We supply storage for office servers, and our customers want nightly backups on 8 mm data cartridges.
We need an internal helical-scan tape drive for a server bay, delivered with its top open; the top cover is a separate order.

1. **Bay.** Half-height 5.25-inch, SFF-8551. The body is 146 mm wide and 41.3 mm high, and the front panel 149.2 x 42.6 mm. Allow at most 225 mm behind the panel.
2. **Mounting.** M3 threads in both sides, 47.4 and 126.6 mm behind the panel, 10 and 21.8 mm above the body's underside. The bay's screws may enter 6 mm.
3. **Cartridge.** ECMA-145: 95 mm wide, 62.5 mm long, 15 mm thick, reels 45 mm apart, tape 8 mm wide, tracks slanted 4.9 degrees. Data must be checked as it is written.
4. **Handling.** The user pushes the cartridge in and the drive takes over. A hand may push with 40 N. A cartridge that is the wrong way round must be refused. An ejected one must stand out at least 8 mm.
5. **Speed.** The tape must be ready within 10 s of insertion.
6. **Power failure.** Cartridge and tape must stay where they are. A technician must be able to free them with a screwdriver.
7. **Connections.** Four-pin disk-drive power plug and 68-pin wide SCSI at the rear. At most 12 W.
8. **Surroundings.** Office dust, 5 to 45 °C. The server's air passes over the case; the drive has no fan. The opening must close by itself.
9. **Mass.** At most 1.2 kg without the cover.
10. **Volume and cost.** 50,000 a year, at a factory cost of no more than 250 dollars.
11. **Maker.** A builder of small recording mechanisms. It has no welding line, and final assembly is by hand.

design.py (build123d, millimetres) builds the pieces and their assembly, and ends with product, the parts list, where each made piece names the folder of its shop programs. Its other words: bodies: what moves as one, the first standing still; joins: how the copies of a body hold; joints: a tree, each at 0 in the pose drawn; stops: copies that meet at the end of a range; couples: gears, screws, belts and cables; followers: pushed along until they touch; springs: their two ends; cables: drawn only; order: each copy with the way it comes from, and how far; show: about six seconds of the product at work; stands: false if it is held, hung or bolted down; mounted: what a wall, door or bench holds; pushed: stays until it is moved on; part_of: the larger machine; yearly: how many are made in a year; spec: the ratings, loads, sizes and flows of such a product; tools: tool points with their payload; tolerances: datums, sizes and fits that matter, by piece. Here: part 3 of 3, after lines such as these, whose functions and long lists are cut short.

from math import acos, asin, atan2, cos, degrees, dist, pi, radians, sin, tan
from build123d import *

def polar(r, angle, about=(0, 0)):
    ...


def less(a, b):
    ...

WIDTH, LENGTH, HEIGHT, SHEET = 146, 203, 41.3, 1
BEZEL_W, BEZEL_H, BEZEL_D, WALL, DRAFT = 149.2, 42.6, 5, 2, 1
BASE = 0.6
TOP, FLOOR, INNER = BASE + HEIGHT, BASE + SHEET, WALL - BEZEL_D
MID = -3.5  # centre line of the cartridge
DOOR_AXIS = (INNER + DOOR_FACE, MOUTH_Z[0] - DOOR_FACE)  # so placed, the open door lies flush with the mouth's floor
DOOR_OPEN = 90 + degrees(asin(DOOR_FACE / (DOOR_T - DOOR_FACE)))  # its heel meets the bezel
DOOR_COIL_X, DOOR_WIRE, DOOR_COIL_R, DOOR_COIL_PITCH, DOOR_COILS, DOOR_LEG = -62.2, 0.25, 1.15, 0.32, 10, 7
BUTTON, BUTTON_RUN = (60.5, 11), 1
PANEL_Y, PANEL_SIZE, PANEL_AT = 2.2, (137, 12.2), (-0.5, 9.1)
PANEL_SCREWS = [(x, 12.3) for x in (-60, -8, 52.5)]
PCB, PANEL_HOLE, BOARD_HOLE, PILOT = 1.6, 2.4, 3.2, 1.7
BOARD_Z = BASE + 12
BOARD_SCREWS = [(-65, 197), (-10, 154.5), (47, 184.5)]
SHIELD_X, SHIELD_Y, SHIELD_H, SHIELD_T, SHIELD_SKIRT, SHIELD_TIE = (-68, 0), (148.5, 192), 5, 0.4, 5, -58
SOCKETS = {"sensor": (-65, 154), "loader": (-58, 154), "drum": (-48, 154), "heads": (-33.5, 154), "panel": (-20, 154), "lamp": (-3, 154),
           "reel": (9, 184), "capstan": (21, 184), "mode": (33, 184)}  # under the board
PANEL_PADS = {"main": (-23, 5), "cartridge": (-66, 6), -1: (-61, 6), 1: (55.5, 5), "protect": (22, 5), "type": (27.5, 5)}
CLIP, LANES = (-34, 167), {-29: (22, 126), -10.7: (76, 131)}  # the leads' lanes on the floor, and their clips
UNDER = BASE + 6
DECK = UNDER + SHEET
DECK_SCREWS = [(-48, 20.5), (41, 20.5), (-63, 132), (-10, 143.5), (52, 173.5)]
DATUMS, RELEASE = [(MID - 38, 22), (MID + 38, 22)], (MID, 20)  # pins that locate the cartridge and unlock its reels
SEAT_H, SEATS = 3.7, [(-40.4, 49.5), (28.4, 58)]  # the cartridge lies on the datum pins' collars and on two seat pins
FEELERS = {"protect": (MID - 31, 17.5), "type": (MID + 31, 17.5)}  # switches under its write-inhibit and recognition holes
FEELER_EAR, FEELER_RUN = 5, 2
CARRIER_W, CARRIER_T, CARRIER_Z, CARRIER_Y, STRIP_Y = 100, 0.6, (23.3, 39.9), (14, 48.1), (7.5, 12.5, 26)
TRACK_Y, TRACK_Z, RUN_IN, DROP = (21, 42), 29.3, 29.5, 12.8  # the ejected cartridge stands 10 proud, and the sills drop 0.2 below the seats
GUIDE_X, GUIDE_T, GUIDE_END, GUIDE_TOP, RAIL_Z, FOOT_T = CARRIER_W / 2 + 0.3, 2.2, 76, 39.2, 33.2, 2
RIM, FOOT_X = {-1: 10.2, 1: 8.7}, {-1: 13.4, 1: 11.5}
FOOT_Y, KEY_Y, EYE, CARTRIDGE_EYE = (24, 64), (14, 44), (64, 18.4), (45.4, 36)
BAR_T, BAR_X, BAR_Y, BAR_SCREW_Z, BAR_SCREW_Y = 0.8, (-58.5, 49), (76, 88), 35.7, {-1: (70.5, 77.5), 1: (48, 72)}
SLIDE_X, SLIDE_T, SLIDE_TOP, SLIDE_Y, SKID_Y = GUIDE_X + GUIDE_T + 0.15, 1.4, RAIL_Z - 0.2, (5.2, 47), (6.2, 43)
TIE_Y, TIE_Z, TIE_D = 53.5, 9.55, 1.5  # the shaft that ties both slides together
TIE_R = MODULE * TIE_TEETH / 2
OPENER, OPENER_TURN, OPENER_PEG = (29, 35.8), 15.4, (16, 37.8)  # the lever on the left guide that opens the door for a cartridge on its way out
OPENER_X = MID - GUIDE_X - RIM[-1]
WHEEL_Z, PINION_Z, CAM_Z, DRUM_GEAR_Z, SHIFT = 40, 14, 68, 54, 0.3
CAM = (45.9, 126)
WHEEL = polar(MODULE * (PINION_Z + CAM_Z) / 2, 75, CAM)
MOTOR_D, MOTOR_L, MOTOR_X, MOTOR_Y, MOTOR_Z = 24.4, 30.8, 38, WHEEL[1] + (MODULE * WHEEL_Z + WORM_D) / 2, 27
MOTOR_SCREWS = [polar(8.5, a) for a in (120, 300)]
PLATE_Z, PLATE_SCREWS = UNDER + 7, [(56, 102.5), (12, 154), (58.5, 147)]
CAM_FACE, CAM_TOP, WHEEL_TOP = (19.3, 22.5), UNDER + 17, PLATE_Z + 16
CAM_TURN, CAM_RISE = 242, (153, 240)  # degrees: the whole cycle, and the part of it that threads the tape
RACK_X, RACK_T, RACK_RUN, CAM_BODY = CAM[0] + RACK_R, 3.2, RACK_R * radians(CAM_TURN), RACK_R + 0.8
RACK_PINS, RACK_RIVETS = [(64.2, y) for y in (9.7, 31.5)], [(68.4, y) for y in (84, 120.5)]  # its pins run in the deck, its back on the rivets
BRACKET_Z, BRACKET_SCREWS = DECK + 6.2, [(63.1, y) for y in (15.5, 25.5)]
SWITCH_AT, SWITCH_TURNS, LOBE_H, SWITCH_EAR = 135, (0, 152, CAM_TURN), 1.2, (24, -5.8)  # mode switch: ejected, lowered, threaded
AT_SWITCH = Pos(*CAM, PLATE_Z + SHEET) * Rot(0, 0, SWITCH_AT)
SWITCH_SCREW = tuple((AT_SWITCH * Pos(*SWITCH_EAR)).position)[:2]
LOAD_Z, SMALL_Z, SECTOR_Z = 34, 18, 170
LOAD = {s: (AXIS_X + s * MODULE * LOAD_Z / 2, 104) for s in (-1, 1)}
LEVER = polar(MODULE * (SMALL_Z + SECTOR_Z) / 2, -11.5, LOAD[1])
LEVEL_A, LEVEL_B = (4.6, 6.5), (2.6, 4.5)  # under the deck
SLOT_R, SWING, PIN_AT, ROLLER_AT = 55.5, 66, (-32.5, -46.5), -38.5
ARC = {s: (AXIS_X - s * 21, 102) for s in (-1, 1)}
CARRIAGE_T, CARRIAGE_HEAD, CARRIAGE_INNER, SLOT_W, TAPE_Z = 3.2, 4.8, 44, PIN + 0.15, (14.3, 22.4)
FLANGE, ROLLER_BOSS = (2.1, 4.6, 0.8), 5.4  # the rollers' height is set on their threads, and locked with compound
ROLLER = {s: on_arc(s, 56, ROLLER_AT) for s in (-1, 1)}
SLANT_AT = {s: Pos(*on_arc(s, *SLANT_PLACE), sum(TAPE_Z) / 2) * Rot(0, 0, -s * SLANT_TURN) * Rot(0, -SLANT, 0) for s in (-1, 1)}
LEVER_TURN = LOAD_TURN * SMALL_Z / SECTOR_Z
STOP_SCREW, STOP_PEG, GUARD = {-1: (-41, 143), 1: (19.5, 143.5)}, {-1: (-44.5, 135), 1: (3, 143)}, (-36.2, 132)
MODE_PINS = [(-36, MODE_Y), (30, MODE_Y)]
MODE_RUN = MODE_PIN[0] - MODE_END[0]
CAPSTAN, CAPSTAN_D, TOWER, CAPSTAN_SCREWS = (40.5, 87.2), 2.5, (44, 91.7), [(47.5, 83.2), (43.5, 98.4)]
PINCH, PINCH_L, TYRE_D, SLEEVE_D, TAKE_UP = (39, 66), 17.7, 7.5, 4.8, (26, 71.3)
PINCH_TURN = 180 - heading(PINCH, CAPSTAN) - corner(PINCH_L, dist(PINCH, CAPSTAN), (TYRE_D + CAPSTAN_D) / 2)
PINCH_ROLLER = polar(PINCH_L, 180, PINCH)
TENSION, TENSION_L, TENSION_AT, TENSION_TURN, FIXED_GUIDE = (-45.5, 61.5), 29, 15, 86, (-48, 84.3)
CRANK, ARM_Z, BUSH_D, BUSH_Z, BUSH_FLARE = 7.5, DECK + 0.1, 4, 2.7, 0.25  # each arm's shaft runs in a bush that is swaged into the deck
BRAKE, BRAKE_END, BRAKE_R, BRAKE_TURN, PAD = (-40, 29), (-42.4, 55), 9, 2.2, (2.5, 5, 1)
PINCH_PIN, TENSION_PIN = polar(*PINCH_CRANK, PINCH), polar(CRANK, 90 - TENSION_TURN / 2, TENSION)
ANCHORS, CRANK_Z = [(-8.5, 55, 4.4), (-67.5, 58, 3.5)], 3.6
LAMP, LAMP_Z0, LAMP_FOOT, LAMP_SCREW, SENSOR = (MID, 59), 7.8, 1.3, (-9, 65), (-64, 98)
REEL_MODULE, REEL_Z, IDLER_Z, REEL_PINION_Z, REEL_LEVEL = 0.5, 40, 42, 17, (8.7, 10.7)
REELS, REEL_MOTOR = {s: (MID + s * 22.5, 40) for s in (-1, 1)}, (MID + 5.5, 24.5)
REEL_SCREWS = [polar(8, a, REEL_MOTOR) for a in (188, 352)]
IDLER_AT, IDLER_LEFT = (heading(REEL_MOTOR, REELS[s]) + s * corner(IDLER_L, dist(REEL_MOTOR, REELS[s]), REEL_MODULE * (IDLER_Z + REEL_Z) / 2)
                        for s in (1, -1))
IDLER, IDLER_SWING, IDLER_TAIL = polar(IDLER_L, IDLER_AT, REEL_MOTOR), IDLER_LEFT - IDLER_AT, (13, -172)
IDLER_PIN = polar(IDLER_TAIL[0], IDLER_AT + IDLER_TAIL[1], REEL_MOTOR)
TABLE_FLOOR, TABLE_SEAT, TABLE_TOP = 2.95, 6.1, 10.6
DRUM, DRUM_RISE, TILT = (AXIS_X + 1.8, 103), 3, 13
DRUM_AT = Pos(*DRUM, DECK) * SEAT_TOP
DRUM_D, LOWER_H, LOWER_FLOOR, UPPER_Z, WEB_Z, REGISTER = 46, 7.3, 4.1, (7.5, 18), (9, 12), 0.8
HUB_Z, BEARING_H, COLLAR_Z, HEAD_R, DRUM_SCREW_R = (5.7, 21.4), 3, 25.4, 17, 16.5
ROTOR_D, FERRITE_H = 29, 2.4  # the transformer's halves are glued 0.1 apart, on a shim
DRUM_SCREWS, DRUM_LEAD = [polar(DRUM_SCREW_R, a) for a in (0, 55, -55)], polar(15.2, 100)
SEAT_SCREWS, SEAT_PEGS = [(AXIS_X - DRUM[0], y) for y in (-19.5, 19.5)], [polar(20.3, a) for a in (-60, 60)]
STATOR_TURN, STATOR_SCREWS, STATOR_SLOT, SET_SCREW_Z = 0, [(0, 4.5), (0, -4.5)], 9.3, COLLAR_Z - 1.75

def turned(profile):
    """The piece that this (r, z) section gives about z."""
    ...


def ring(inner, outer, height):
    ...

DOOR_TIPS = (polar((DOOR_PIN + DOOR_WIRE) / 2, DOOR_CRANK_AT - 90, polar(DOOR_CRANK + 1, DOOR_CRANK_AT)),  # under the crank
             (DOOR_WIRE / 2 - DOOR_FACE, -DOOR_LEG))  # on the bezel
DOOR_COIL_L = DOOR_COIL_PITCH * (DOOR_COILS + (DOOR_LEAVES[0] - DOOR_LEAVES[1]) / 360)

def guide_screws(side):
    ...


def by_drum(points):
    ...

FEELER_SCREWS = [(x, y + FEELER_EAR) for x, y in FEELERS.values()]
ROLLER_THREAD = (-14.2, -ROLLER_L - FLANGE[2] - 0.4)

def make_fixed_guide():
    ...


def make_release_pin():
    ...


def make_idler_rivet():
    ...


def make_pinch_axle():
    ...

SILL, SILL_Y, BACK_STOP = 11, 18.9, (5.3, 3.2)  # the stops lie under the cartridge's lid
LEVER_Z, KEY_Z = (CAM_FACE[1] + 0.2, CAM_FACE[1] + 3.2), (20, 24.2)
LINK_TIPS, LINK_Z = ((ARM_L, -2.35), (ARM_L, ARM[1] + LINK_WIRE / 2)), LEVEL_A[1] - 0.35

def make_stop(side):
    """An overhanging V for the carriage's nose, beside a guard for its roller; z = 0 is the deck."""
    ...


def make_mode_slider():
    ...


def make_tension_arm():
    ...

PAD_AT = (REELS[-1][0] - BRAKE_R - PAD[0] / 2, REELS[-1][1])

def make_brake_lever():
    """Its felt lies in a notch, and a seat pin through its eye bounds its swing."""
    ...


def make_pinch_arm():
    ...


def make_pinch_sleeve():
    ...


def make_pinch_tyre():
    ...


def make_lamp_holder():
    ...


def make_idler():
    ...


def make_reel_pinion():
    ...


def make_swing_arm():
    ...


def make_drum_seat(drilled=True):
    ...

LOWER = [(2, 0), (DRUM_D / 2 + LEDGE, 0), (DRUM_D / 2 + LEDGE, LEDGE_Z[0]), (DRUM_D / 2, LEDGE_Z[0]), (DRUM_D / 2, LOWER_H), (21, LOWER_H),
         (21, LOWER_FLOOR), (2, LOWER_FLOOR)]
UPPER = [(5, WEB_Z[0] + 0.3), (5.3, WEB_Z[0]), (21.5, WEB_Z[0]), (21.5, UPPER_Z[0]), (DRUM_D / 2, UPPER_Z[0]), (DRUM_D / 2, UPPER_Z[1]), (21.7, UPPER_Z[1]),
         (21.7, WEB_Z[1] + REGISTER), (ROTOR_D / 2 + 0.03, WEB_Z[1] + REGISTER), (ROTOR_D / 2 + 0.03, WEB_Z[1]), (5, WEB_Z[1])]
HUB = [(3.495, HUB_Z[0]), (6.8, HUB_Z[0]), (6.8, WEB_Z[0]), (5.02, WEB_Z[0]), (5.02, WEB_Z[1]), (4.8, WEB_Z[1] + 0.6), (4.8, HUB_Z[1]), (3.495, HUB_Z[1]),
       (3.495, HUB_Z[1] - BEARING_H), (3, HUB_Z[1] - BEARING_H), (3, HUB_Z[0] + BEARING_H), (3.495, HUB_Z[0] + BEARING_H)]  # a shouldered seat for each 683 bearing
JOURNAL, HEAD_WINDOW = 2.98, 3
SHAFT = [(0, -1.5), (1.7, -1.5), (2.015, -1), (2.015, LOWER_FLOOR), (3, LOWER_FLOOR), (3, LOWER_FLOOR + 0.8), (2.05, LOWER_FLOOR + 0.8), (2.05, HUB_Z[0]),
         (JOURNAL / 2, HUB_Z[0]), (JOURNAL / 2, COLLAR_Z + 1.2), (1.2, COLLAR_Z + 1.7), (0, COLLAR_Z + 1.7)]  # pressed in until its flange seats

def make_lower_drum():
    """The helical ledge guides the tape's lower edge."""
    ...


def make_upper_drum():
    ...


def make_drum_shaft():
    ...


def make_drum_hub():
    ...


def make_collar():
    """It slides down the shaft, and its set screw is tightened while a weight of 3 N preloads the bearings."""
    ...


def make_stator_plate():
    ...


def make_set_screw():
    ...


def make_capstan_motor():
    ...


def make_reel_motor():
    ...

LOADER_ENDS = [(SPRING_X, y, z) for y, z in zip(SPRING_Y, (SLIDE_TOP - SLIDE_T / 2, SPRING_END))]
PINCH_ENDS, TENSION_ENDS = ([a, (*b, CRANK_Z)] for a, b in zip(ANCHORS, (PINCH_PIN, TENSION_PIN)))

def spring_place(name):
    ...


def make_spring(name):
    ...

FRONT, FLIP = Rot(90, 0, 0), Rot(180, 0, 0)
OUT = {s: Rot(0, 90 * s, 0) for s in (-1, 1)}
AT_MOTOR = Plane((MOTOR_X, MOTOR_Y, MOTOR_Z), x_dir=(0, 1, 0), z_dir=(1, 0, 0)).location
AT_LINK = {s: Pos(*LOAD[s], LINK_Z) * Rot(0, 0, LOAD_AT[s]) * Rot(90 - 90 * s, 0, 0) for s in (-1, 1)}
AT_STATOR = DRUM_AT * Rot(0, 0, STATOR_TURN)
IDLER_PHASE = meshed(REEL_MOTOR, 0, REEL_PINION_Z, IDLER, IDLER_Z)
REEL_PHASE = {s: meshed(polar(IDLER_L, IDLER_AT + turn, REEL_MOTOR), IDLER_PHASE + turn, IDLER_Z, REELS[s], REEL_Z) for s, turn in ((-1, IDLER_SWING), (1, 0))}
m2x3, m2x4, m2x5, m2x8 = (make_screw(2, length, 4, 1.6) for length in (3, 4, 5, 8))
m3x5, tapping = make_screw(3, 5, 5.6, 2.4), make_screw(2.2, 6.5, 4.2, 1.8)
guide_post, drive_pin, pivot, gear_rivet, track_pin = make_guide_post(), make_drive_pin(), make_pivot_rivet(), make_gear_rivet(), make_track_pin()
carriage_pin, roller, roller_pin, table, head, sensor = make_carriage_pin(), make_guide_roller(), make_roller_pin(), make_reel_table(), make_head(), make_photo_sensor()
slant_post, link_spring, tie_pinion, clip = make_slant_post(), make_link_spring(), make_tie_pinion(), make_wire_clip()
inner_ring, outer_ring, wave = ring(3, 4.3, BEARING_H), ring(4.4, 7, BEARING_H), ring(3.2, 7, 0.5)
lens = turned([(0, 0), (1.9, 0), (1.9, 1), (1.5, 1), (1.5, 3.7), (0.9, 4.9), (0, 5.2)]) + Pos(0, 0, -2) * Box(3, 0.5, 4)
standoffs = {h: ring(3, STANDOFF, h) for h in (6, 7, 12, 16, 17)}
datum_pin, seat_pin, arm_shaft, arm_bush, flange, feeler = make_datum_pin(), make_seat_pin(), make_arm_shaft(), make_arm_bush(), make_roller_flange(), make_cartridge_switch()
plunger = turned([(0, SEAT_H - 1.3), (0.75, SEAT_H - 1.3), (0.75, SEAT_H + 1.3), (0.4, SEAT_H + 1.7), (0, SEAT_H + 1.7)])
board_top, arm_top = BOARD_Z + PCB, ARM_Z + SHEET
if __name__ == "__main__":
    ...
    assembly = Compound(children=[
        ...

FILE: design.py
        *[SLANT_AT[s] * slant_post for s in (-1, 1)],  # Slant post
        Pos(0, 0, DECK) * make_stop(-1),  # Left stop-1
        Pos(0, 0, DECK) * make_stop(1),  # Right stop-1
        Pos(0, 0, UNDER - SHEET - 0.1) * make_mode_slider(),  # Mode slider-1
        Pos(*TENSION, ARM_Z) * make_tension_arm(),  # Tension arm-1
        Pos(*PINCH, ARM_Z) * make_pinch_arm(),  # Pinch arm-1
        *[Pos(*at) * arm_bush for at in (TENSION, PINCH)],  # Arm bush

        *[Pos(*at, ARM_Z) * FLIP * arm_shaft for at in (TENSION, PINCH)],  # Arm shaft
        Pos(0, 0, DECK) * make_brake_lever(),  # Brake lever-1
        Pos(*PAD_AT, DECK + PAD[2] / 2) * Box(*PAD),  # Brake pad-1
        *[Pos(*at, arm_top) * guide_post for at in (polar(TENSION_L, TENSION_AT, TENSION), TAKE_UP)],  # Guide post
        Pos(*FIXED_GUIDE, DECK) * make_fixed_guide(),  # Fixed guide-1
        Pos(*RELEASE, DECK) * make_release_pin(),  # Release pin-1
        *[Pos(*at, z) * FLIP * drive_pin for at, z in ((TENSION_PIN, ARM_Z), (PINCH_PIN, ARM_Z), (IDLER_PIN, DECK))],  # Drive pin
        *[Pos(*at, DECK) * datum_pin for at in DATUMS],  # Datum pin
        *[Pos(*at, DECK) * seat_pin for at in SEATS],  # Seat pin
        *[Pos(*at, DECK) * feeler for at in FEELERS.values()],  # Cartridge switch
        *[Pos(*at, DECK) * plunger for at in FEELERS.values()],  # Cartridge plunger
        *[Pos(*BRAKE, DECK) * pivot],  # Pivot rivet
        *[Pos(*at, UNDER) * FLIP * pivot for at in MODE_PINS],  # Pivot rivet
        *[Pos(*at, UNDER) * FLIP * gear_rivet for at in LOAD.values()],  # Gear rivet
        *[Pos(*at, DECK) * gear_rivet for at in (*RACK_RIVETS, *REELS.values())],  # Gear rivet
        *[Pos(x, y, UNDER) * FLIP * gear_rivet for x, y, _ in ANCHORS],  # Gear rivet
        Pos(*PINCH_ROLLER, arm_top) * make_pinch_axle(),  # Pinch axle-1
        Pos(*PINCH_ROLLER, arm_top) * make_pinch_sleeve(),  # Pinch sleeve-1
        Pos(*PINCH_ROLLER, TAPE_Z[1] - 9.7) * make_pinch_tyre(),  # Pinch tyre-1
        spring_place("pinch") * make_spring("pinch"),  # Pinch spring-1
        spring_place("tension") * make_spring("tension"),  # Tension spring-1
        Pos(*CAPSTAN) * make_capstan_motor(),  # Capstan motor-1
        Pos(*CAPSTAN) * turned([(0, 2.1), (9, 2.1), (9, 3.8), (CAPSTAN_D / 2, 3.8), (CAPSTAN_D / 2, 29), (0, 29)]),  # Capstan-1
        Pos(*REEL_MOTOR) * make_reel_motor(),  # Reel motor-1
        Pos(*REEL_MOTOR) * turned([(0, 2.1), (9.5, 2.1), (9.5, 3.9), (1, 3.9), (1, REEL_LEVEL[1]), (0, REEL_LEVEL[1])]),  # Reel motor rotor-1
        Pos(*REEL_MOTOR, REEL_LEVEL[0]) * make_reel_pinion(),  # Reel pinion-1
        Pos(*REEL_MOTOR, DECK) * Rot(0, 0, IDLER_AT) * make_swing_arm(),  # Swing arm-1
        Pos(*IDLER, REEL_LEVEL[0]) * Rot(0, 0, IDLER_PHASE) * make_idler(),  # Idler-1
        Pos(*IDLER, DECK + SHEET) * make_idler_rivet(),  # Idler rivet-1
        *[Pos(*REELS[s], DECK) * Rot(0, 0, REEL_PHASE[s]) * table for s in (-1, 1)],  # Reel table
        Pos(*REELS[-1], DECK + TABLE_FLOOR) * wave,  # Light washer-1
        *[Pos(*at, z) * wave for at, z in ((REELS[1], DECK + TABLE_FLOOR), (IDLER, REEL_LEVEL[0] + 1))],  # Wave washer
        Pos(*LAMP, DECK) * make_lamp_holder(),  # Lamp holder-1
        Pos(*LAMP, DECK + LAMP_Z0) * lens,  # End lamp-1
        *[Pos(*guide_screws(s)[1], DECK + FOOT_T) * Rot(0, 0, 90 - 90 * s) * sensor for s in (-1, 1)],
        Pos(*SENSOR, DECK) * Rot(0, 0, 180) * sensor,  # Temperature sensor-1
        Pos(*DRUM, DECK) * make_drum_seat(),  # Drum seat-1
        DRUM_AT * make_lower_drum(),  # Lower drum-1
        DRUM_AT * make_drum_shaft(),  # Drum shaft-1
        DRUM_AT * make_upper_drum(),  # Upper drum-1
        DRUM_AT * make_drum_hub(),  # Drum hub-1
        *[DRUM_AT * Pos(0, 0, z) * inner_ring for z in (HUB_Z[0], HUB_Z[1] - BEARING_H)],  # Bearing inner ring
        *[DRUM_AT * Pos(0, 0, z) * outer_ring for z in (HUB_Z[0], HUB_Z[1] - BEARING_H)],  # Bearing outer ring
        *[DRUM_AT * Rot(0, 0, a) * Pos(HEAD_R, 0, WEB_Z[0]) * head for a in (0, 180)],  # Head pair
        DRUM_AT * Pos(0, 0, LOWER_FLOOR) * ring(15, 27, FERRITE_H),  # Transformer stator-1
        DRUM_AT * Pos(*DRUM_LEAD, -4.5) * ring(1.5, 2.5, 9),  # Lead bush-1
        DRUM_AT * Pos(0, 0, WEB_Z[0] - FERRITE_H) * ring(13.7, 27, FERRITE_H),  # Transformer rotor-1
        DRUM_AT * Pos(0, 0, WEB_Z[1]) * ring(23, ROTOR_D, 12.5),  # Drum motor rotor-1
        DRUM_AT * Pos(0, 0, COLLAR_Z - 9) * ring(13.2, 22.4, 9),  # Drum motor stator-1
        AT_STATOR * make_collar(),  # Collar-1
        AT_STATOR * Pos(JOURNAL / 2 + 3, 0, SET_SCREW_Z) * OUT[1] * make_set_screw(),  # Set screw, thread lock-1
        AT_STATOR * Pos(0, 0, COLLAR_Z) * make_stator_plate(),  # Stator plate-1
        *[Pos(*at, BASE) * standoffs[6] for at in DECK_SCREWS],  # Deck standoff
        *[Pos(*at, BASE) * standoffs[12] for at in BOARD_SCREWS],  # Board standoff
        *[Pos(*at, UNDER) * standoffs[7] for at in PLATE_SCREWS],  # Plate standoff
        Pos(*CAM, UNDER) * standoffs[17],  # Cam post-1
        Pos(*WHEEL, PLATE_Z) * standoffs[16],  # Wheel post-1
        *[Pos(*at, DECK) * m3x5 for at in DECK_SCREWS],  # Screw M3
        *[Pos(*at, board_top) * m3x5 for at in BOARD_SCREWS],  # Screw M3
        *[Pos(*at, PLATE_Z + SHEET) * m3x5 for at in PLATE_SCREWS],  # Screw M3
        *[AT_MOTOR * Pos(*at, SHEET) * m3x5 for at in MOTOR_SCREWS],  # Motor screw, thread lock
        *[Pos(*at, z) * m3x5 for at, z in ((CAM, CAM_TOP), (WHEEL, WHEEL_TOP))],  # Post screw, thread lock
        *[Pos(*at, z) * m2x3 for at, z in ((SENSOR, DECK + 1), *[(at, DECK) for at in CAPSTAN_SCREWS + REEL_SCREWS])],  # Short screw, thread lock
        *[AT_STATOR * Pos(*at, COLLAR_Z + BAR_T) * m2x3 for at in STATOR_SCREWS],  # Short screw, thread lock
        *[Pos(*at, z) * m2x3 for at, z in ((LAMP_SCREW, DECK + LAMP_FOOT), (SWITCH_SCREW, PLATE_Z + SHEET + 1))],  # Short screw, thread lock
        *[Pos(*at, DECK + 1) * m2x3 for at in FEELER_SCREWS],  # Short screw, thread lock
        *[Pos(*at, DECK + FOOT_T) * m2x4 for at in (guide_screws(-1)[0], guide_screws(1)[0], *STOP_SCREW.values())],  # Foot screw, thread lock
        *[Pos(*at, UNDER) * FLIP * m2x4 for at in by_drum(SEAT_SCREWS)],  # Foot screw, thread lock
        *[Pos(*guide_screws(s)[1], DECK + FOOT_T + 1) * m2x5 for s in (-1, 1)],  # Screw M2, thread lock
        *[DRUM_AT * Pos(x, 0, WEB_Z[0] - 1.2) * FLIP * m2x5 for x in (HEAD_R, -HEAD_R)],  # Screw M2, thread lock
        *[Pos(*LEVER, LEVER_Z[1]) * m2x5],  # Screw M2, thread lock
        *[DRUM_AT * Pos(*at, LOWER_FLOOR) * m2x8 for at in DRUM_SCREWS],  # Drum screw, thread lock
        *[Pos(MID + s * (GUIDE_X + RIM[s] + BAR_T), y, BAR_SCREW_Z) * OUT[s] * tapping for s in (-1, 1) for y in BAR_SCREW_Y[s]],  # Tapping screw
        *[Pos(x, PANEL_Y + PCB, z) * Rot(-90, 0, 0) * tapping for x, z in PANEL_SCREWS],  # Tapping screw
        *[Pos(*at, BRACKET_Z + BAR_T) * tapping for at in BRACKET_SCREWS],  # Tapping screw
    ])


def made(material, finish, **more):
    return {"material": material, "finish": finish, **more}


def bought(name, finish="zinc steel", **more):
    return {"bought": name, "finish": finish, **more}


def tapped(d, pitch, points, z0, z1, male=False):
    return [{"male": male, "d": d, "pitch": pitch, "from": [*at, z0], "to": [*at, z1]} for at in points]


def copies(name, *numbers):
    return [f"{name}-{n}" for n in numbers]


def put(names, way=(0, 0, 1), travel=45):
    return {"put": names, "from": way, "travel": travel}


def hinge(name, at, z, span=None, on="frame", axis=(0, 0, 1), **more):
    return {"name": name, "type": "hinge", "on": on, "moves": name, "at": [*at, z], "axis": axis, **({"range": span} if span else {}), **more}


def slide(name, at, axis, run, on="frame"):
    return {"name": name, "type": "slide", "on": on, "moves": name, "at": at, "axis": axis, "range": [0, run]}


def lead(colour, d, *points, body="frame"):
    points = [Vector(at) for at in points]
    ways = [(b - a).normalized() for a, b in zip(points[:1] + points, points[1:] + points[-1:])]
    return {"d": d, "finish": f"{colour} plastic", "through": [[body, at, way] for at, way in zip(points, ways)]}


def loom(colours, d, *points, spread=2):
    """Leads side by side, which spread to the pitch of the socket or pads at their far end."""
    pitches = [1.1 * d] * (len(points) - 2) + [spread] * 2
    return [lead(colour, d, *[Vector(at) + ((k - (len(colours) - 1) / 2) * pitch, 0, 0) for at, pitch in zip(points, pitches)]) for k, colour in enumerate(colours)]


def socket(name, z=8.4, aside=0):
    """The last stretch of a lead, up into its socket under the main board."""
    x, y = SOCKETS[name]
    return (x + aside, y - 5.5, z), (x + aside, y - 1.5, 4.5), (x + aside, y, BOARD_Z - 1)


GALVANISED, PLATED, BLACKENED = made("galvanised steel DX51D", "zinc steel"), made("steel DC01", "nickel"), made("steel DC01", "blackened steel")
STAINLESS, BRASS, NICKELLED = made("stainless steel 304", "stainless steel"), made("brass C360", "brass"), made("brass C360", "nickel")
STAKED, COILED, DRUM_ALLOY = {**STAINLESS, "set": True}, made("spring steel", "steel"), made("aluminium 6061-T6", "polished aluminium")
WHITE, BLACK, FILLED = made("acetal (POM)", "#f1eee2 plastic"), made("acetal (POM)", "#1b1a19 plastic"), made("PA6-GF30", "#1b1a19 plastic")
STIFF, CREAM, STABLE = made("PBT-GF30", "#f1eee2 plastic"), made("PBT-GF30", "#efe6d2 plastic"), made("PPS-GF40", "#26262a plastic")
CASE, BOARD = made("ABS V0", "#3b3934 plastic"), made("FR4", "green")
MADE = {
    "Chassis": GALVANISED, "Bezel": CASE, "Door": CASE, "Door spring": {**COILED, "flexible": True}, "Eject button": CASE,
    "Light guide": made("PC", "clear"), "Panel board": BOARD, "Main board": BOARD, "Shield": made("steel DC01", "tin"),
    "Deck": GALVANISED, "Gear plate": GALVANISED, "Left guide": BLACK, "Right guide": BLACK, "Cross bar": GALVANISED,
    "Carrier": STAINLESS,  # quarter-hard strip, for its leaf springs
    "Track pin": STAKED, "Opener pin": STAKED, "Door opener": BLACKENED, "Datum pin": STAKED, "Seat pin": STAKED,
    "Loader slide": FILLED, "Left slide": FILLED, "Tie shaft": STAINLESS, "Tie pinion": BRASS, "Loader spring": COILED,
    "Rack": FILLED, "Rack bracket": PLATED, "Worm": made("free-cutting steel 11SMnPb30", "blackened steel"), "Worm wheel": STIFF,
    "Cam gear": WHITE, "Cam lever": STIFF, "Sector": made("aluminium A380", "aluminium"), "Left loading gear": WHITE, "Right loading gear": STIFF,
    "Link spring": {**COILED, "flexible": True}, "Slant post": STAINLESS, "Fixed guide": STAKED, "Release pin": STAKED,
    **{name: {**STABLE, "threads": tapped(2, 0.4, [less(ROLLER[s], ARC[s])], ROLLER_BOSS, 0)} for s, name in ((-1, "Left carriage"), (1, "Right carriage"))},
    "Roller pin": {**STAINLESS, "threads": tapped(2, 0.4, [(0, 0)], *ROLLER_THREAD, male=True)}, "Roller flange": NICKELLED, "Guide roller": NICKELLED,
    "Arm shaft": STAKED, "Arm bush": made("brass C260", "brass", set=True), "Brake lever": GALVANISED,
    "Carriage pin": STAINLESS, "Left stop": CREAM, "Right stop": CREAM, "Mode slider": GALVANISED, "Tension arm": PLATED, "Pinch arm": PLATED,
    "Guide post": STAKED, "Drive pin": STAKED, "Pivot rivet": STAKED, "Gear rivet": STAKED, "Pinch axle": STAKED, "Idler rivet": STAKED,
    "Pinch sleeve": BRASS, "Pinch tyre": made("rubber EPDM", "black rubber"), "Pinch spring": COILED, "Tension spring": COILED,
    "Reel pinion": BLACK, "Swing arm": GALVANISED, "Idler": STIFF, "Reel table": BLACK, "Lamp holder": FILLED,
    "Drum seat": made("zinc", "black paint"), "Lower drum": DRUM_ALLOY, "Drum shaft": STAINLESS, "Upper drum": DRUM_ALLOY,
    "Drum hub": DRUM_ALLOY, "Collar": BRASS, "Stator plate": GALVANISED,
}
SWITCH, LOADING_MOTOR = "tactile switch 6 x 6 x 5, 1.3 mm travel, 2.6 N, 12 V 50 mA", "DC motor 370 size 12 V 2 W, knurled shaft, with suppression capacitor"
CAPSTAN_MOTOR, DRUM_MOTOR = (f"flat brushless {use} motor with driver 12 V {watts} W" for use, watts in (("capstan", 1), ("drum", 2)))
REEL_DRIVE, DETECTOR = "flat brushless reel motor with driver 12 V 1 W, knurled shaft", "detector switch, 2 mm travel, makes at 0.6, 0.35 N, 5 V 10 mA"
FEELER = "cassette detector switch, upright plunger, 2 mm travel, makes at 0.6, 0.3 N, 5 V 10 mA"

POST_SCREW, MOTOR_SCREW, SHORT_SCREW, FOOT_SCREW, SCREW_M2, DRUM_SCREW, SET_SCREW = (
    f"{name}, thread lock" for name in ("Post screw", "Motor screw", "Short screw", "Foot screw", "Screw M2", "Drum screw", "Set screw"))
BOUGHT = {
    "Eject switch": bought(SWITCH, "black plastic", grams=0.2), "Switch plunger": bought(SWITCH, "black plastic", grams=0.02),
    "Mode switch": bought(DETECTOR, "black plastic", grams=0.3), "Mode plunger": bought(DETECTOR, "white plastic", grams=0.02),
    "Cartridge switch": bought(FEELER, "black plastic", grams=0.2), "Cartridge plunger": bought(FEELER, "white plastic", grams=0.01),
    "Brake pad": bought("self-adhesive felt pad 2.5 x 5 x 1", "white felt", material="felt", grams=0.004),
    "Wire clip": bought("self-adhesive wire clip 13 x 14", "black plastic", grams=0.3),
    "Data connector": bought("68-pin SCSI-3 P connector, angled", "black plastic", grams=8),
    "Power plug": bought("4-pin disk-drive power connector, angled, 5.08", "white plastic", grams=3),
    "Jumper header": bought("pin header 2 x 6, angled, 2.0", "black plastic", grams=0.6),
    "Service header": bought("pin header 1 x 4, angled, 2.0", "black plastic", grams=0.3),
    "Loading motor": bought(LOADING_MOTOR, grams=46, threads=tapped(3, 0.5, MOTOR_SCREWS, 0, -5)), "Loading motor shaft": bought(LOADING_MOTOR, "steel", grams=1.1),
    "Capstan motor": bought(CAPSTAN_MOTOR, grams=12, threads=tapped(2, 0.4, [less(s, CAPSTAN) for s in CAPSTAN_SCREWS], UNDER, 3.9)),
    "Capstan": bought(CAPSTAN_MOTOR, "stainless steel", grams=5),
    "Reel motor": bought(REEL_DRIVE, grams=5, threads=tapped(2, 0.4, [less(s, REEL_MOTOR) for s in REEL_SCREWS], UNDER, 4)),
    "Reel motor rotor": bought(REEL_DRIVE, "steel", grams=4),
    "Drum motor rotor": bought(DRUM_MOTOR, "steel", grams=14), "Drum motor stator": bought(DRUM_MOTOR, "copper", grams=12),
    "Transformer stator": bought("rotary transformer 27, fixed half", "dark grey paint", material="ferrite", grams=5),
    "Transformer rotor": bought("rotary transformer 27, turning half", "dark grey paint", material="ferrite", grams=6),
    "Head pair": bought("double-azimuth tape head on its base", "brass", grams=0.4),
    "Photo sensor": bought("photodarlington in a holder, 3.3 V 5 mA", "#8a5a2c plastic", grams=0.5),
    "Cartridge sensor": bought("photodarlington 3 mm, 3.3 V 5 mA", "black plastic", grams=0.1),
    "Temperature sensor": bought("NTC thermistor 10k in a holder", "#8a5a2c plastic", grams=0.5),
    "Lead bush": bought("silicone sleeve 1.5 x 2.5 x 9", "black rubber", material="silicone", grams=0.02),
    "Wave washer": bought("wave spring washer 3.2 x 7, 0.1 thick, 1 N", "steel", grams=0.03),
    "Light washer": bought("wave spring washer 3.2 x 7, 0.07 thick, 0.3 N", "steel", grams=0.02),
    "End lamp": bought("infrared LED 3 mm, all-round beam, 1.3 V 30 mA", "clear", grams=0.1),
    "Bearing inner ring": bought("BEARING 683", "steel"), "Bearing outer ring": bought("BEARING 683", "steel"),
    **{name: bought(f"STANDOFF M3x{h}") for name, h in (("Deck standoff", 6), ("Board standoff", 12), ("Plate standoff", 7), ("Cam post", 17), ("Wheel post", 16))},
    **{name: bought("ISO7045 M3x5") for name in ("Screw M3", POST_SCREW, MOTOR_SCREW)}, SHORT_SCREW: bought("ISO7045 M2x3"), FOOT_SCREW: bought("ISO7045 M2x4"),
    SCREW_M2: bought("ISO7045 M2x5"), DRUM_SCREW: bought("ISO7045 M2x8"), SET_SCREW: bought("ISO4026 M2x3"), "Tapping screw": bought("TAPPING 2.2x6.5"),
}
DOWN, FORE, AFT, LEFT, RIGHT = (0, 0, -1), (0, -1, 0), (0, 1, 0), (-1, 0, 0), (1, 0, 0)
DRUM_UP = tuple(Plane(DRUM_AT).z_dir)
DRUM_DOWN = tuple(-Plane(DRUM_AT).z_dir)
MOTOR_TURN = CAM_TURN * WHEEL_Z * CAM_Z / PINION_Z
MOTOR_LEADS = "red", "black", "blue", "yellow"  # supply, return, speed and direction (half duty is at rest), tacho
LID, LANE, TERMINALS = BOARD_Z + PCB + SHIELD_H + 0.6, FLOOR + 0.5, MOTOR_X - MOTOR_L - 3
PANEL_LANE, DECK_LANE = LANES


def lane(aside, *stations):
    return [(DECK_LANE + aside, y, LANE) for y in stations]


def to_panel(pad):
    x, z = PANEL_PADS[pad]
    return (x, 5, z + 3), (x, PANEL_Y + PCB, z)


product = {
    "name": "Internal 8 mm helical-scan tape drive",
    "yearly": 50000,
    "pieces": {**{name: {"folder": name.lower().replace(" ", "_"), **piece} for name, piece in MADE.items()}, **BOUGHT},
    "bodies": {
        "frame": ["Chassis-1"], "door": ["Door-1"], "button": ["Eject button-1"], "plunger": ["Switch plunger-1"],
        "motor": ["Loading motor shaft-1", "Worm-1"], "wheel": ["Worm wheel-1"], "cam": ["Cam gear-1"], "detector": ["Mode plunger-1"],
        "rack": ["Rack-1", "Rack bracket-1", *copies("Carriage pin", 5, 6), *copies("Tapping screw", 8, 9)], "loader": ["Loader slide-1"],
        "tie": ["Tie shaft-1", *copies("Tie pinion", 1, 2)], "left loader": ["Left slide-1"], "carrier": ["Carrier-1", *copies("Track pin", 1, 2, 3), "Opener pin-1"],
        "opener": ["Door opener-1"], "protect": ["Cartridge plunger-1"], "type": ["Cartridge plunger-2"], "brake": ["Brake lever-1", "Brake pad-1"],
        "lever": ["Cam lever-1", "Sector-1", *copies(SCREW_M2, 5)],
        "left gear": ["Left loading gear-1"], "right gear": ["Right loading gear-1"],
        "left carriage": ["Left carriage-1", *copies("Carriage pin", 1, 2), "Roller pin-1", "Roller flange-1", "Slant post-1"], "left roller": ["Guide roller-1"],
        "right carriage": ["Right carriage-1", *copies("Carriage pin", 3, 4), "Roller pin-2", "Roller flange-2", "Slant post-2"], "right roller": ["Guide roller-2"],
        "mode": ["Mode slider-1"], "tension": ["Tension arm-1", "Arm shaft-1", "Guide post-1", "Drive pin-1"],
        "pinch": ["Pinch arm-1", "Arm shaft-2", "Guide post-2", "Drive pin-2", "Pinch axle-1"], "pinch roller": ["Pinch sleeve-1", "Pinch tyre-1"], "capstan": ["Capstan-1"],
        "reel motor": ["Reel motor rotor-1", "Reel pinion-1"], "swing": ["Swing arm-1", "Idler rivet-1", "Drive pin-3", "Wave washer-2"], "idler": ["Idler-1"],
        "supply": ["Reel table-1"], "take-up": ["Reel table-2"],
        "drum": ["Upper drum-1", "Drum hub-1", *copies("Bearing outer ring", 1, 2), *copies("Head pair", 1, 2), *copies(SCREW_M2, 3, 4),
                 "Transformer rotor-1", "Drum motor rotor-1"],
    },
    "joins": [[a, b, how] for how, b, some in (
        ("snap", "Chassis-1", ["Bezel-1"]), ("solder", "Panel board-1", ["Eject switch-1"]),
        ("glue", "Shield-1", ["Wire clip-1"]), ("glue", "Chassis-1", copies("Wire clip", 2, 3, 4, 5)),
        ("solder", "Main board-1", ["Shield-1", "Data connector-1", "Power plug-1", "Jumper header-1", "Service header-1"]),
        # standoffs and gear posts are self-clinching
        ("press", "Chassis-1", copies("Deck standoff", 1, 2, 3, 4, 5) + copies("Board standoff", 1, 2, 3)),
        ("press", "Deck-1", copies("Plate standoff", 1, 2, 3) + ["Cam post-1"]), ("press", "Gear plate-1", ["Wheel post-1"]),
        ("stake", "Deck-1", ["Fixed guide-1", "Release pin-1", *copies("Datum pin", 1, 2), *copies("Seat pin", 1, 2), *copies("Pivot rivet", 1, 2, 3),
                             *copies("Gear rivet", *range(1, 9)), *copies("Arm bush", 1, 2)]),
        ("stake", "Carrier-1", [*copies("Track pin", 1, 2, 3), "Opener pin-1"]), ("stake", "Tension arm-1", ["Arm shaft-1", "Guide post-1", "Drive pin-1"]),
        ("stake", "Pinch arm-1", ["Arm shaft-2", "Guide post-2", "Drive pin-2", "Pinch axle-1"]), ("stake", "Swing arm-1", ["Idler rivet-1", "Drive pin-3"]),
        # the carriages' and the rack's pins, and the tie and motor shafts, are knurled where they are pressed
        ("press", "Left carriage-1", [*copies("Carriage pin", 1, 2), "Slant post-1"]), ("press", "Roller pin-1", ["Roller flange-1"]),
        ("press", "Right carriage-1", [*copies("Carriage pin", 3, 4), "Slant post-2"]), ("press", "Roller pin-2", ["Roller flange-2"]),
        ("press", "Rack-1", copies("Carriage pin", 5, 6)), ("press", "Tie shaft-1", copies("Tie pinion", 1, 2)),
        ("press", "Loading motor shaft-1", ["Worm-1"]), ("press", "Reel motor rotor-1", ["Reel pinion-1"]),
        ("press", "Sector-1", ["Cam lever-1"]), ("press", "Pinch sleeve-1", ["Pinch tyre-1"]), ("press", "Left guide-1", ["Cartridge sensor-1", "Carriage pin-7"]),
        ("glue", "Lamp holder-1", ["End lamp-1"]), ("glue", "Brake lever-1", ["Brake pad-1"]),
        ("press", "Lower drum-1", ["Lead bush-1"]), ("press", "Drum hub-1", ["Upper drum-1", *copies("Bearing outer ring", 1, 2)]),
        ("press", "Drum shaft-1", ["Lower drum-1"]), ("glue", "Drum shaft-1", copies("Bearing inner ring", 1, 2)),  # bonded under their preload
        ("glue", "Upper drum-1", ["Transformer rotor-1", "Drum motor rotor-1"]), ("glue", "Lower drum-1", ["Transformer stator-1"]),
        ("glue", "Stator plate-1", ["Drum motor stator-1"]),
    ) for a in some],
    "joints": [
        hinge("door", (MID, DOOR_AXIS[0]), DOOR_AXIS[1], [0, DOOR_OPEN], axis=LEFT), *[slide(name, [BUTTON[0], INNER, BUTTON[1]], AFT, BUTTON_RUN) for name in ("button", "plunger")],
        hinge("motor", (WHEEL[0], MOTOR_Y), MOTOR_Z, [0, MOTOR_TURN], axis=LEFT), hinge("wheel", WHEEL, MOTOR_Z), hinge("cam", CAM, CAM_FACE[0]),
        slide("detector", (AT_SWITCH * Pos(21, 0, 2.2)).position, [*polar(-1, SWITCH_AT), 0], LOBE_H),
        slide("rack", [*RACK_PINS[0], DECK], AFT, RACK_RUN), slide("loader", [MID + SLIDE_X, TRACK_Y[0], TRACK_Z], AFT, RUN_IN + DROP),
        hinge("tie", (MID, TIE_Y), TIE_Z, axis=LEFT), slide("left loader", [MID - SLIDE_X, TRACK_Y[0], TRACK_Z], AFT, RUN_IN + DROP),
        slide("carrier", [MID + SLIDE_X, TRACK_Y[0], TRACK_Z], (0, -1, -1), DROP * 2 ** 0.5, "loader"),
        hinge("opener", (OPENER_X, OPENER[0]), OPENER[1], [0, OPENER_TURN], axis=RIGHT), hinge("brake", BRAKE, DECK, [0, BRAKE_TURN], axis=DOWN),
        *[slide(name, [*at, DECK + SEAT_H], DOWN, FEELER_RUN) for name, at in FEELERS.items()],
        hinge("lever", LEVER, PLATE_Z, [0, LEVER_TURN], axis=DOWN), hinge("right gear", LOAD[1], LEVEL_A[0]), hinge("left gear", LOAD[-1], LEVEL_A[0]),
        # each carriage runs in a slot about this centre
        hinge("left carriage", ARC[-1], DECK, [0, SWING], axis=DOWN), hinge("right carriage", ARC[1], DECK, [0, SWING]),
        hinge("left roller", ROLLER[-1], sum(TAPE_Z) / 2, on="left carriage"), hinge("right roller", ROLLER[1], sum(TAPE_Z) / 2, on="right carriage"),
        slide("mode", [*MODE_PINS[0], UNDER], LEFT, MODE_RUN), hinge("tension", TENSION, DECK, [0, TENSION_TURN]),
        hinge("pinch", PINCH, DECK, [0, PINCH_TURN], axis=DOWN),
        hinge("pinch roller", PINCH_ROLLER, sum(TAPE_Z) / 2, on="pinch"), hinge("capstan", CAPSTAN, DECK),
        hinge("swing", REEL_MOTOR, DECK, [0, IDLER_SWING], holds_by="load"),  # the idler's drag swings it the way the motor turns
        hinge("reel motor", REEL_MOTOR, DECK, on="swing", axis=DOWN),  # it runs in the motor on the deck, about the arm's own axis
        hinge("idler", IDLER, REEL_LEVEL[0], on="swing"), hinge("supply", REELS[-1], REEL_LEVEL[0]), hinge("take-up", REELS[1], REEL_LEVEL[0]),
        hinge("drum", DRUM, DECK + DRUM_RISE, axis=DRUM_UP),
    ],
    "stops": [{"joint": joint, "at": at, "between": [a, b]} for joint, at, a, b in (
        ("door", 0, "Door-1", "Bezel-1"), ("door", DOOR_OPEN, "Door-1", "Bezel-1"), ("opener", 0, "Door opener-1", "Left guide-1"),
        ("rack", 0, "Carriage pin-5", "Deck-1"), ("rack", RACK_RUN, "Carriage pin-6", "Deck-1"),
        ("left carriage", SWING, "Left carriage-1", "Left stop-1"), ("right carriage", SWING, "Right carriage-1", "Right stop-1"),
        ("pinch", PINCH_TURN, "Pinch tyre-1", "Capstan-1"), ("tension", TENSION_TURN, "Drive pin-1", "Deck-1"))],
    # the supply reel is geared only after the idler has swung over, and the pinch roller is driven only when closed
    "couples": [{"follows": follows, "drive": drive, "ratio": ratio, "between": [a, b]} for follows, drive, ratio, a, b in (
        ("wheel", "motor", -1 / WHEEL_Z, "Worm wheel-1", "Worm-1"), ("cam", "wheel", -PINION_Z / CAM_Z, "Cam gear-1", "Worm wheel-1"),
        ("rack", "cam", RACK_RUN / CAM_TURN, "Rack-1", "Cam gear-1"),
        ("tie", "loader", degrees(1 / TIE_R), "Tie pinion-1", "Loader slide-1"), ("left loader", "tie", radians(TIE_R), "Left slide-1", "Tie pinion-2"),
        ("right gear", "lever", SECTOR_Z / SMALL_Z, "Right loading gear-1", "Sector-1"),
        ("left gear", "right gear", -1, "Left loading gear-1", "Right loading gear-1"),
        ("idler", "reel motor", REEL_PINION_Z / IDLER_Z, "Idler-1", "Reel pinion-1"), ("take-up", "idler", -IDLER_Z / REEL_Z, "Reel table-2", "Idler-1"))],
    "followers": [
        {"joint": "plunger", "between": ["Switch plunger-1", "Eject button-1"], "toward": -1},
        {"joint": "loader", "between": ["Loader slide-1", "Rack bracket-1"], "toward": 1},
        {"joint": "carrier", "between": ["Track pin-1", "Right guide-1"], "toward": 1},  # the slides' slots push it down and lift it
        {"joint": "opener", "between": ["Door opener-1", "Opener pin-1"], "toward": -1},
        {"joint": "door", "between": ["Door-1", "Door opener-1"], "toward": -1},
        {"joint": "detector", "between": ["Mode plunger-1", "Cam gear-1"], "toward": 1},
        {"joint": "lever", "between": ["Cam lever-1", "Cam gear-1"], "pushed": True},
        {"joint": "mode", "between": ["Mode slider-1", "Sector-1"], "pushed": True},
        {"joint": "supply", "between": ["Reel table-1", "Idler-1"], "pushed": True},
        {"joint": "left carriage", "between": ["Carriage pin-1", "Left loading gear-1"], "toward": 1},
        {"joint": "right carriage", "between": ["Carriage pin-3", "Right loading gear-1"], "toward": 1},
        {"joint": "tension", "between": ["Drive pin-1", "Mode slider-1"], "toward": 1},
        {"joint": "brake", "between": ["Brake lever-1", "Tension arm-1"], "toward": -1},
        {"joint": "pinch", "between": ["Drive pin-2", "Mode slider-1"], "toward": 1}],
    "springs": [
        # a link spring's one leg lies on its gear's arm, and the other slides on the carriage's pin
        *[{"copy": f"Link spring-{n}", **{end: [f"{name} {body}", (AT_LINK[s] * Pos(*tip)).position]
                                         for end, body, tip in zip(("to", "from"), ("carriage", "gear"), LINK_TIPS)}} for n, s, name in ((1, -1, "left"), (2, 1, "right"))],
        {"copy": "Loader spring-1", "from": ["loader", LOADER_ENDS[0]], "to": ["rack", LOADER_ENDS[1]]},
        {"copy": "Pinch spring-1", "from": ["frame", PINCH_ENDS[0]], "to": ["pinch", PINCH_ENDS[1]]},
        {"copy": "Tension spring-1", "from": ["frame", TENSION_ENDS[0]], "to": ["tension", TENSION_ENDS[1]]},
        {"copy": "Door spring-1", "from": ["frame", [DOOR_COIL_X + DOOR_COIL_L, DOOR_AXIS[0] + DOOR_TIPS[1][0], DOOR_AXIS[1] - DOOR_LEG]],
         "to": ["door", [DOOR_COIL_X, DOOR_AXIS[0] + DOOR_TIPS[0][0], DOOR_AXIS[1] + DOOR_TIPS[0][1]]]}],
    "cables": [
        lead("black", 0.9, (TERMINALS, MOTOR_Y - 9, MOTOR_Z), (-6, 158, LID + 1), (-22, 166.3, LID), (-42, 166.3, LID), (-57, 157, LID + 2), (-60, 140, 17),
             (-58, 141, 9.5), *socket("loader", aside=1)),
        lead("#efe3c0", 0.9, (TERMINALS, MOTOR_Y + 9, MOTOR_Z), (-2, 172, 25), (-8, 169, LID + 1), (-22, 167.7, LID), (-42, 167.7, LID), (-59, 158, LID + 2.5),
             (-62, 139, 17), (-59, 141, 9.5), *socket("loader", aside=-1)),
        *loom(["white"] * 5, 0.8, *[(AT_STATOR * Pos(0, STATOR_SLOT + y, COLLAR_Z + z)).position for y, z in ((0, 0), (0.1, 1.2), (3, 2), (15, 1.8))],
              (-14, 150, 33), (-30, 152, 31), (-52, 138, 24), (-52, 140, 10), *socket("drum")),
        *loom(("red", "#e07a2c"), 0.6, (SENSOR[0] + 3.4, SENSOR[1] - 3.5, 15), (-61, 91.5, 13), (-66, 91, 11), (-68.5, 110, 8.4), (-68, 138, 8.4), *socket("sensor")),
        *loom(("black", "black"), 0.6, (AT_SWITCH * Pos(26, 0, 2.2)).position, (24, 147, 17), (21, 147.5, 13), (24, 156, 8.4), *socket("mode")),
        # each of the four heads has its two leads to the transformer, and two screened four-core cables take its channels to the board
        *[lead("#b87333", 0.2, *[(DRUM_AT * Pos(s * x, side * y, WEB_Z[0] - z)).position for x, y in ((15.2, 3), (14.4, 4.4), (12.6, 4.8))], body="drum")
          for s in (-1, 1) for side in (-1, 1) for z in (0.4, 0.8)],
        *loom(("grey", "grey"), 0.6, (DRUM_AT * Pos(*polar(13.5, 100), LOWER_FLOOR + 1.2)).position,
              *[(DRUM_AT * Pos(*DRUM_LEAD, z)).position for z in (5, 3.5, 1, -2, -4.5, -6)], *lane(-2, 123, 138), (-18, 143, LANE), *socket("heads", LANE)),
        *loom(("black", "#5a4fb0"), 0.6, (*LAMP, DECK + LAMP_Z0 - 4), (*LAMP, 4), (-11, 64, LANE + 0.9), *lane(-3.3, 69, 83, 123, 138), (-5, 140.5, LANE + 0.7),
              *socket("lamp", LANE)),
        *loom(["white"] * 4, 0.8, *[(PANEL_LANE + dx, y, z) for dx, y, z in ((6, PANEL_Y + PCB, PANEL_PADS["main"][1]), (5, 6, 4.5), (1, 11, LANE + 0.4))],
              *[(PANEL_LANE, y, LANE) for y in (15, 30, 118, 134)], *socket("panel", LANE), spread=1.25),
        *loom(MOTOR_LEADS, 0.6, (*polar(10.5, 160, REEL_MOTOR), 5), (-12, 31, 4), (-14, 37, LANE + 0.5), *lane(-3.5, 44, 57), *lane(0, 69, 83, 123, 138),
              (-3, 142, LANE), (6, 160, LANE), *socket("reel", LANE)),

        *loom(MOTOR_LEADS, 0.6, (*polar(9.5, 230, CAPSTAN), 4.2), (30, 74, LANE + 1), (22, 68, LANE), (-3, 66, LANE), *lane(2.7, 69, 83, 123, 138),
              (0, 142, LANE), (20, 168, LANE), *socket("capstan", LANE)),
        *loom(("red", "black"), 0.6, (MID - GUIDE_X - 10.2, *CARTRIDGE_EYE), (-67, 46, 36), (-68.5, 40, 31), (-68, 30, 22), (-66, 9, 13), *to_panel("cartridge")),
        *[wire for name, (x, y) in FEELERS.items() for wire in loom(("black", "black"), 0.6, (x, y - 2.2, DECK + 1.5), (x, 11, DECK + 1.5),
                                                                         (PANEL_PADS[name][0], 8, DECK + 1.5), *to_panel(name))],
        *[wire for s in (-1, 1) for wire in loom(("red", "black"), 0.6, (guide_screws(s)[1][0] - s * 3.4, FOOT_Y[1] - 3.5, 13),
                                                 *[(guide_screws(s)[1][0] - s * 3.6, y, 12) for y in (40, 14, 8)], *to_panel(s))]],
    "order": [
        put(["Chassis-1"]), put(copies("Deck standoff", 1, 2, 3, 4, 5) + copies("Board standoff", 1, 2, 3), DOWN, 15), put(copies("Wire clip", 2, 3, 4, 5)),
        {"group": "board", "steps": [put(["Main board-1"]), put(["Shield-1", "Data connector-1", "Jumper header-1", "Service header-1"]),
                                     put(["Power plug-1"], DOWN), put(["Wire clip-1"])]},
        {"put": ["@board"], "path": [[0, -2, 0], [0, 0, 45]]}, put(copies("Screw M3", 6, 7, 8)),
        {"group": "tension arm", "steps": [put(["Tension arm-1"]), put(["Guide post-1"]), put(["Drive pin-1"], DOWN)]},
        {"group": "pinch roller", "steps": [put(["Pinch sleeve-1"]), put(["Pinch tyre-1"])]},
        {"group": "pinch arm", "steps": [put(["Pinch arm-1"]), put(["Guide post-2"]), put(["Drive pin-2"], DOWN), put(["@pinch roller"]), put(["Pinch axle-1"])]},
        {"group": "swing arm", "steps": [put(["Swing arm-1"]), put(["Drive pin-3"], DOWN), put(["Idler-1"]), put(["Wave washer-2"]), put(["Idler rivet-1"])]},
        *[group for n, s, name in ((1, -1, "Left"), (2, 1, "Right")) for group in (
            {"group": f"{name.lower()} gear", "steps": [put([f"{name} loading gear-1"]), put([f"Link spring-{n}"])]},
            {"group": f"{name.lower()} roller", "steps": [put([f"Roller pin-{n}"]), put([f"Guide roller-{n}"], DOWN), put([f"Roller flange-{n}"], DOWN)]},
            {"group": f"{name.lower()} carriage", "steps": [put([f"{name} carriage-1"]), put([f"Slant post-{n}"], tuple(Plane(SLANT_AT[s]).z_dir)),
                                                            put([f"@{name.lower()} roller"])]})],
        {"group": "brake", "steps": [put(["Brake lever-1"]), put(["Brake pad-1"], RIGHT)]},
        {"group": "upper drum", "steps": [
            put(["Upper drum-1"]), put(["Drum hub-1"], DRUM_DOWN), put(["Bearing outer ring-1", "Bearing inner ring-1"], DRUM_DOWN),
            put(["Bearing outer ring-2", "Bearing inner ring-2"], DRUM_UP),
            put(["Transformer rotor-1", *copies("Head pair", 1, 2)], DRUM_DOWN), put(copies(SCREW_M2, 3, 4), DRUM_DOWN)]},
        {"group": "drum", "steps": [
            put(["Lower drum-1"]), put(["Drum shaft-1"], DRUM_UP), put(["Transformer stator-1", "Lead bush-1"], DRUM_UP), put(["Drum seat-1"], DRUM_DOWN),
            put(copies(DRUM_SCREW, 1, 2, 3), DRUM_UP), put(["@upper drum"], DRUM_UP),
            put(["Collar-1"], DRUM_UP), put(copies(SET_SCREW, 1), tuple(Plane(AT_STATOR).x_dir)),
            put(["Drum motor rotor-1", "Drum motor stator-1"], DRUM_UP), put(["Stator plate-1"], DRUM_UP),
            put(copies(SHORT_SCREW, 6, 7), DRUM_UP)]},
        {"group": "gear plate", "steps": [put(["Gear plate-1"]), put(["Wheel post-1"], DOWN, 20), put(["Mode switch-1", "Mode plunger-1"]), put(copies(SHORT_SCREW, 9))]},
        {"group": "deck", "steps": [
            put(["Deck-1"]), put(copies("Plate standoff", 1, 2, 3) + ["Cam post-1"] + copies("Arm bush", 1, 2), DOWN),
            put(["Fixed guide-1", "Release pin-1", *copies("Datum pin", 1, 2), *copies("Seat pin", 1, 2)]),
            put(["@left carriage", "@right carriage", "Rack-1"]), put(copies("Carriage pin", 1, 2, 3, 4, 5, 6), DOWN),
            put(["@left gear"], DOWN), put(["@right gear"], DOWN), put(["Mode slider-1"], DOWN),
            put(copies("Gear rivet", 1, 2, 7, 8) + copies("Pivot rivet", 2, 3), DOWN),
            put(["@tension arm", "@pinch arm", "@brake"]), put(copies("Arm shaft", 1, 2), DOWN), put(["Pivot rivet-1", *copies("Gear rivet", 3, 4)]),
            put(["Reel motor-1", "Reel motor rotor-1"], DOWN), put(copies(SHORT_SCREW, 4, 5)), put(["@swing arm"]),
            put(["Reel pinion-1", *copies("Reel table", 1, 2)]), put(["Light washer-1", "Wave washer-1"]), put(copies("Gear rivet", 5, 6)),
            put(["Capstan motor-1", "Capstan-1"], DOWN), put(copies(SHORT_SCREW, 2, 3)), put(["Sector-1"], DOWN),
            put(["Pinch spring-1", "Tension spring-1"], DOWN),
            put(["Left stop-1", "Right stop-1", "Lamp holder-1", "Temperature sensor-1", "@drum"]),
            *[put([f"Cartridge switch-{n}", f"Cartridge plunger-{n}"]) for n in (1, 2)],
            put(["End lamp-1", *copies(SHORT_SCREW, 1, 8, 10, 11), *copies(FOOT_SCREW, 3, 4)]), put(copies(FOOT_SCREW, 5, 6), DOWN),
            put(["@gear plate"]), put(copies("Screw M3", 9, 10, 11)), put(["Cam gear-1"]), put(["Cam lever-1"]), put(copies(SCREW_M2, 5) + copies(POST_SCREW, 1)),
            put(["Loading motor-1", "Loading motor shaft-1"], LEFT, 22), put(copies(MOTOR_SCREW, 1, 2), RIGHT), put(["Worm-1"], RIGHT), put(["Worm wheel-1"]),
            put(copies(POST_SCREW, 2))]},
        put(["@deck"]), put(copies("Screw M3", 1, 2, 3, 4, 5)),
        {"group": "loader", "steps": [
            put(["Carrier-1"]), put(["Left guide-1"], LEFT), put(["Right guide-1"], RIGHT), put(["Loader slide-1"], RIGHT), put(["Left slide-1"], LEFT),
            put(copies("Track pin", 1, 2), RIGHT), put(["Track pin-3", "Opener pin-1"], LEFT), put(["Door opener-1"], LEFT), put(["Carriage pin-7"], LEFT),
            put(["Tie shaft-1"], RIGHT, 120), put(["Tie pinion-1"], RIGHT), put(["Tie pinion-2"], LEFT),
            put(["Cross bar-1"]), put(copies("Tapping screw", 1, 2), LEFT), put(copies("Tapping screw", 3, 4), RIGHT),
            put(["Photo sensor-1", "Cartridge sensor-1"], LEFT), put(["Photo sensor-2"], RIGHT)]},
        put(["@loader"]), put(copies(FOOT_SCREW, 1, 2) + copies(SCREW_M2, 1, 2)),
        put(["Rack bracket-1"]), put(copies("Tapping screw", 8, 9)), put(["Loader spring-1"]),
        {"group": "panel board", "steps": [put(["Panel board-1"]), put(["Eject switch-1", "Switch plunger-1"], FORE)]},
        {"group": "door", "steps": [put(["Door-1"]), put(["Door spring-1"], LEFT, 15)]},
        {"group": "bezel", "steps": [put(["Bezel-1"]), put(["Light guide-1", "Eject button-1", "@door"], AFT), put(["@panel board"], AFT),
                                     put(copies("Tapping screw", 5, 6, 7), AFT)]},
        put(["@bezel"], FORE)],
    "show": [{"move": {"button": BUTTON_RUN}, "seconds": 0.3}, {"move": {"button": 0}, "seconds": 0.3},
             {"light": True, "move": {"motor": MOTOR_TURN}, "seconds": 3.2, "steady": True},
             {"move": {"drum": 1800, "capstan": 1080, "pinch roller": -360, "left roller": -610, "right roller": -610, "reel motor": 540},
              "seconds": 2, "steady": True}],
    "stands": False, "mounted": ["Chassis-1"], "part_of": "server",
    "tolerances": {name: {"features": [{"at": [r, 0, z], "size": size}]} for name, r, z, size in (
        ("Upper drum", UPPER[0][0], sum(WEB_Z) / 2, "H6"), ("Drum hub", HUB[3][0], sum(WEB_Z) / 2, "h6"), ("Lower drum", LOWER[0][0], LOWER_FLOOR / 2, "H6"),
        ("Drum shaft", SHAFT[2][0], LOWER_FLOOR / 2, "h5"))},
    "spec": {"size": [LENGTH + BEZEL_D, BEZEL_W, BEZEL_H], "grams": 1000, "mates": [["Chassis-1", "M3"]],
             "volts": 12, "watts": 9.4,
             "loads": [{"on": "Carrier-1", "newtons": 20, "way": AFT,  # a hand pushes the cartridge with 40 N against the two stops
                        "at": [MID + s * (CARRIER_W / 2 - SILL + BACK_STOP[0] / 2), CARRIER_Y[1] - CARRIER_T, CARRIER_Z[0] + 2.2]} for s in (-1, 1)],
             "swap": {"pull": FORE, "grip": "Bezel-1", "tools": True},
             "work": [{"drive": "motor", "by": "motor", "out": "loader", "travel": RUN_IN + DROP, "newtons": 3.8, "rated": 6.5}]},
}
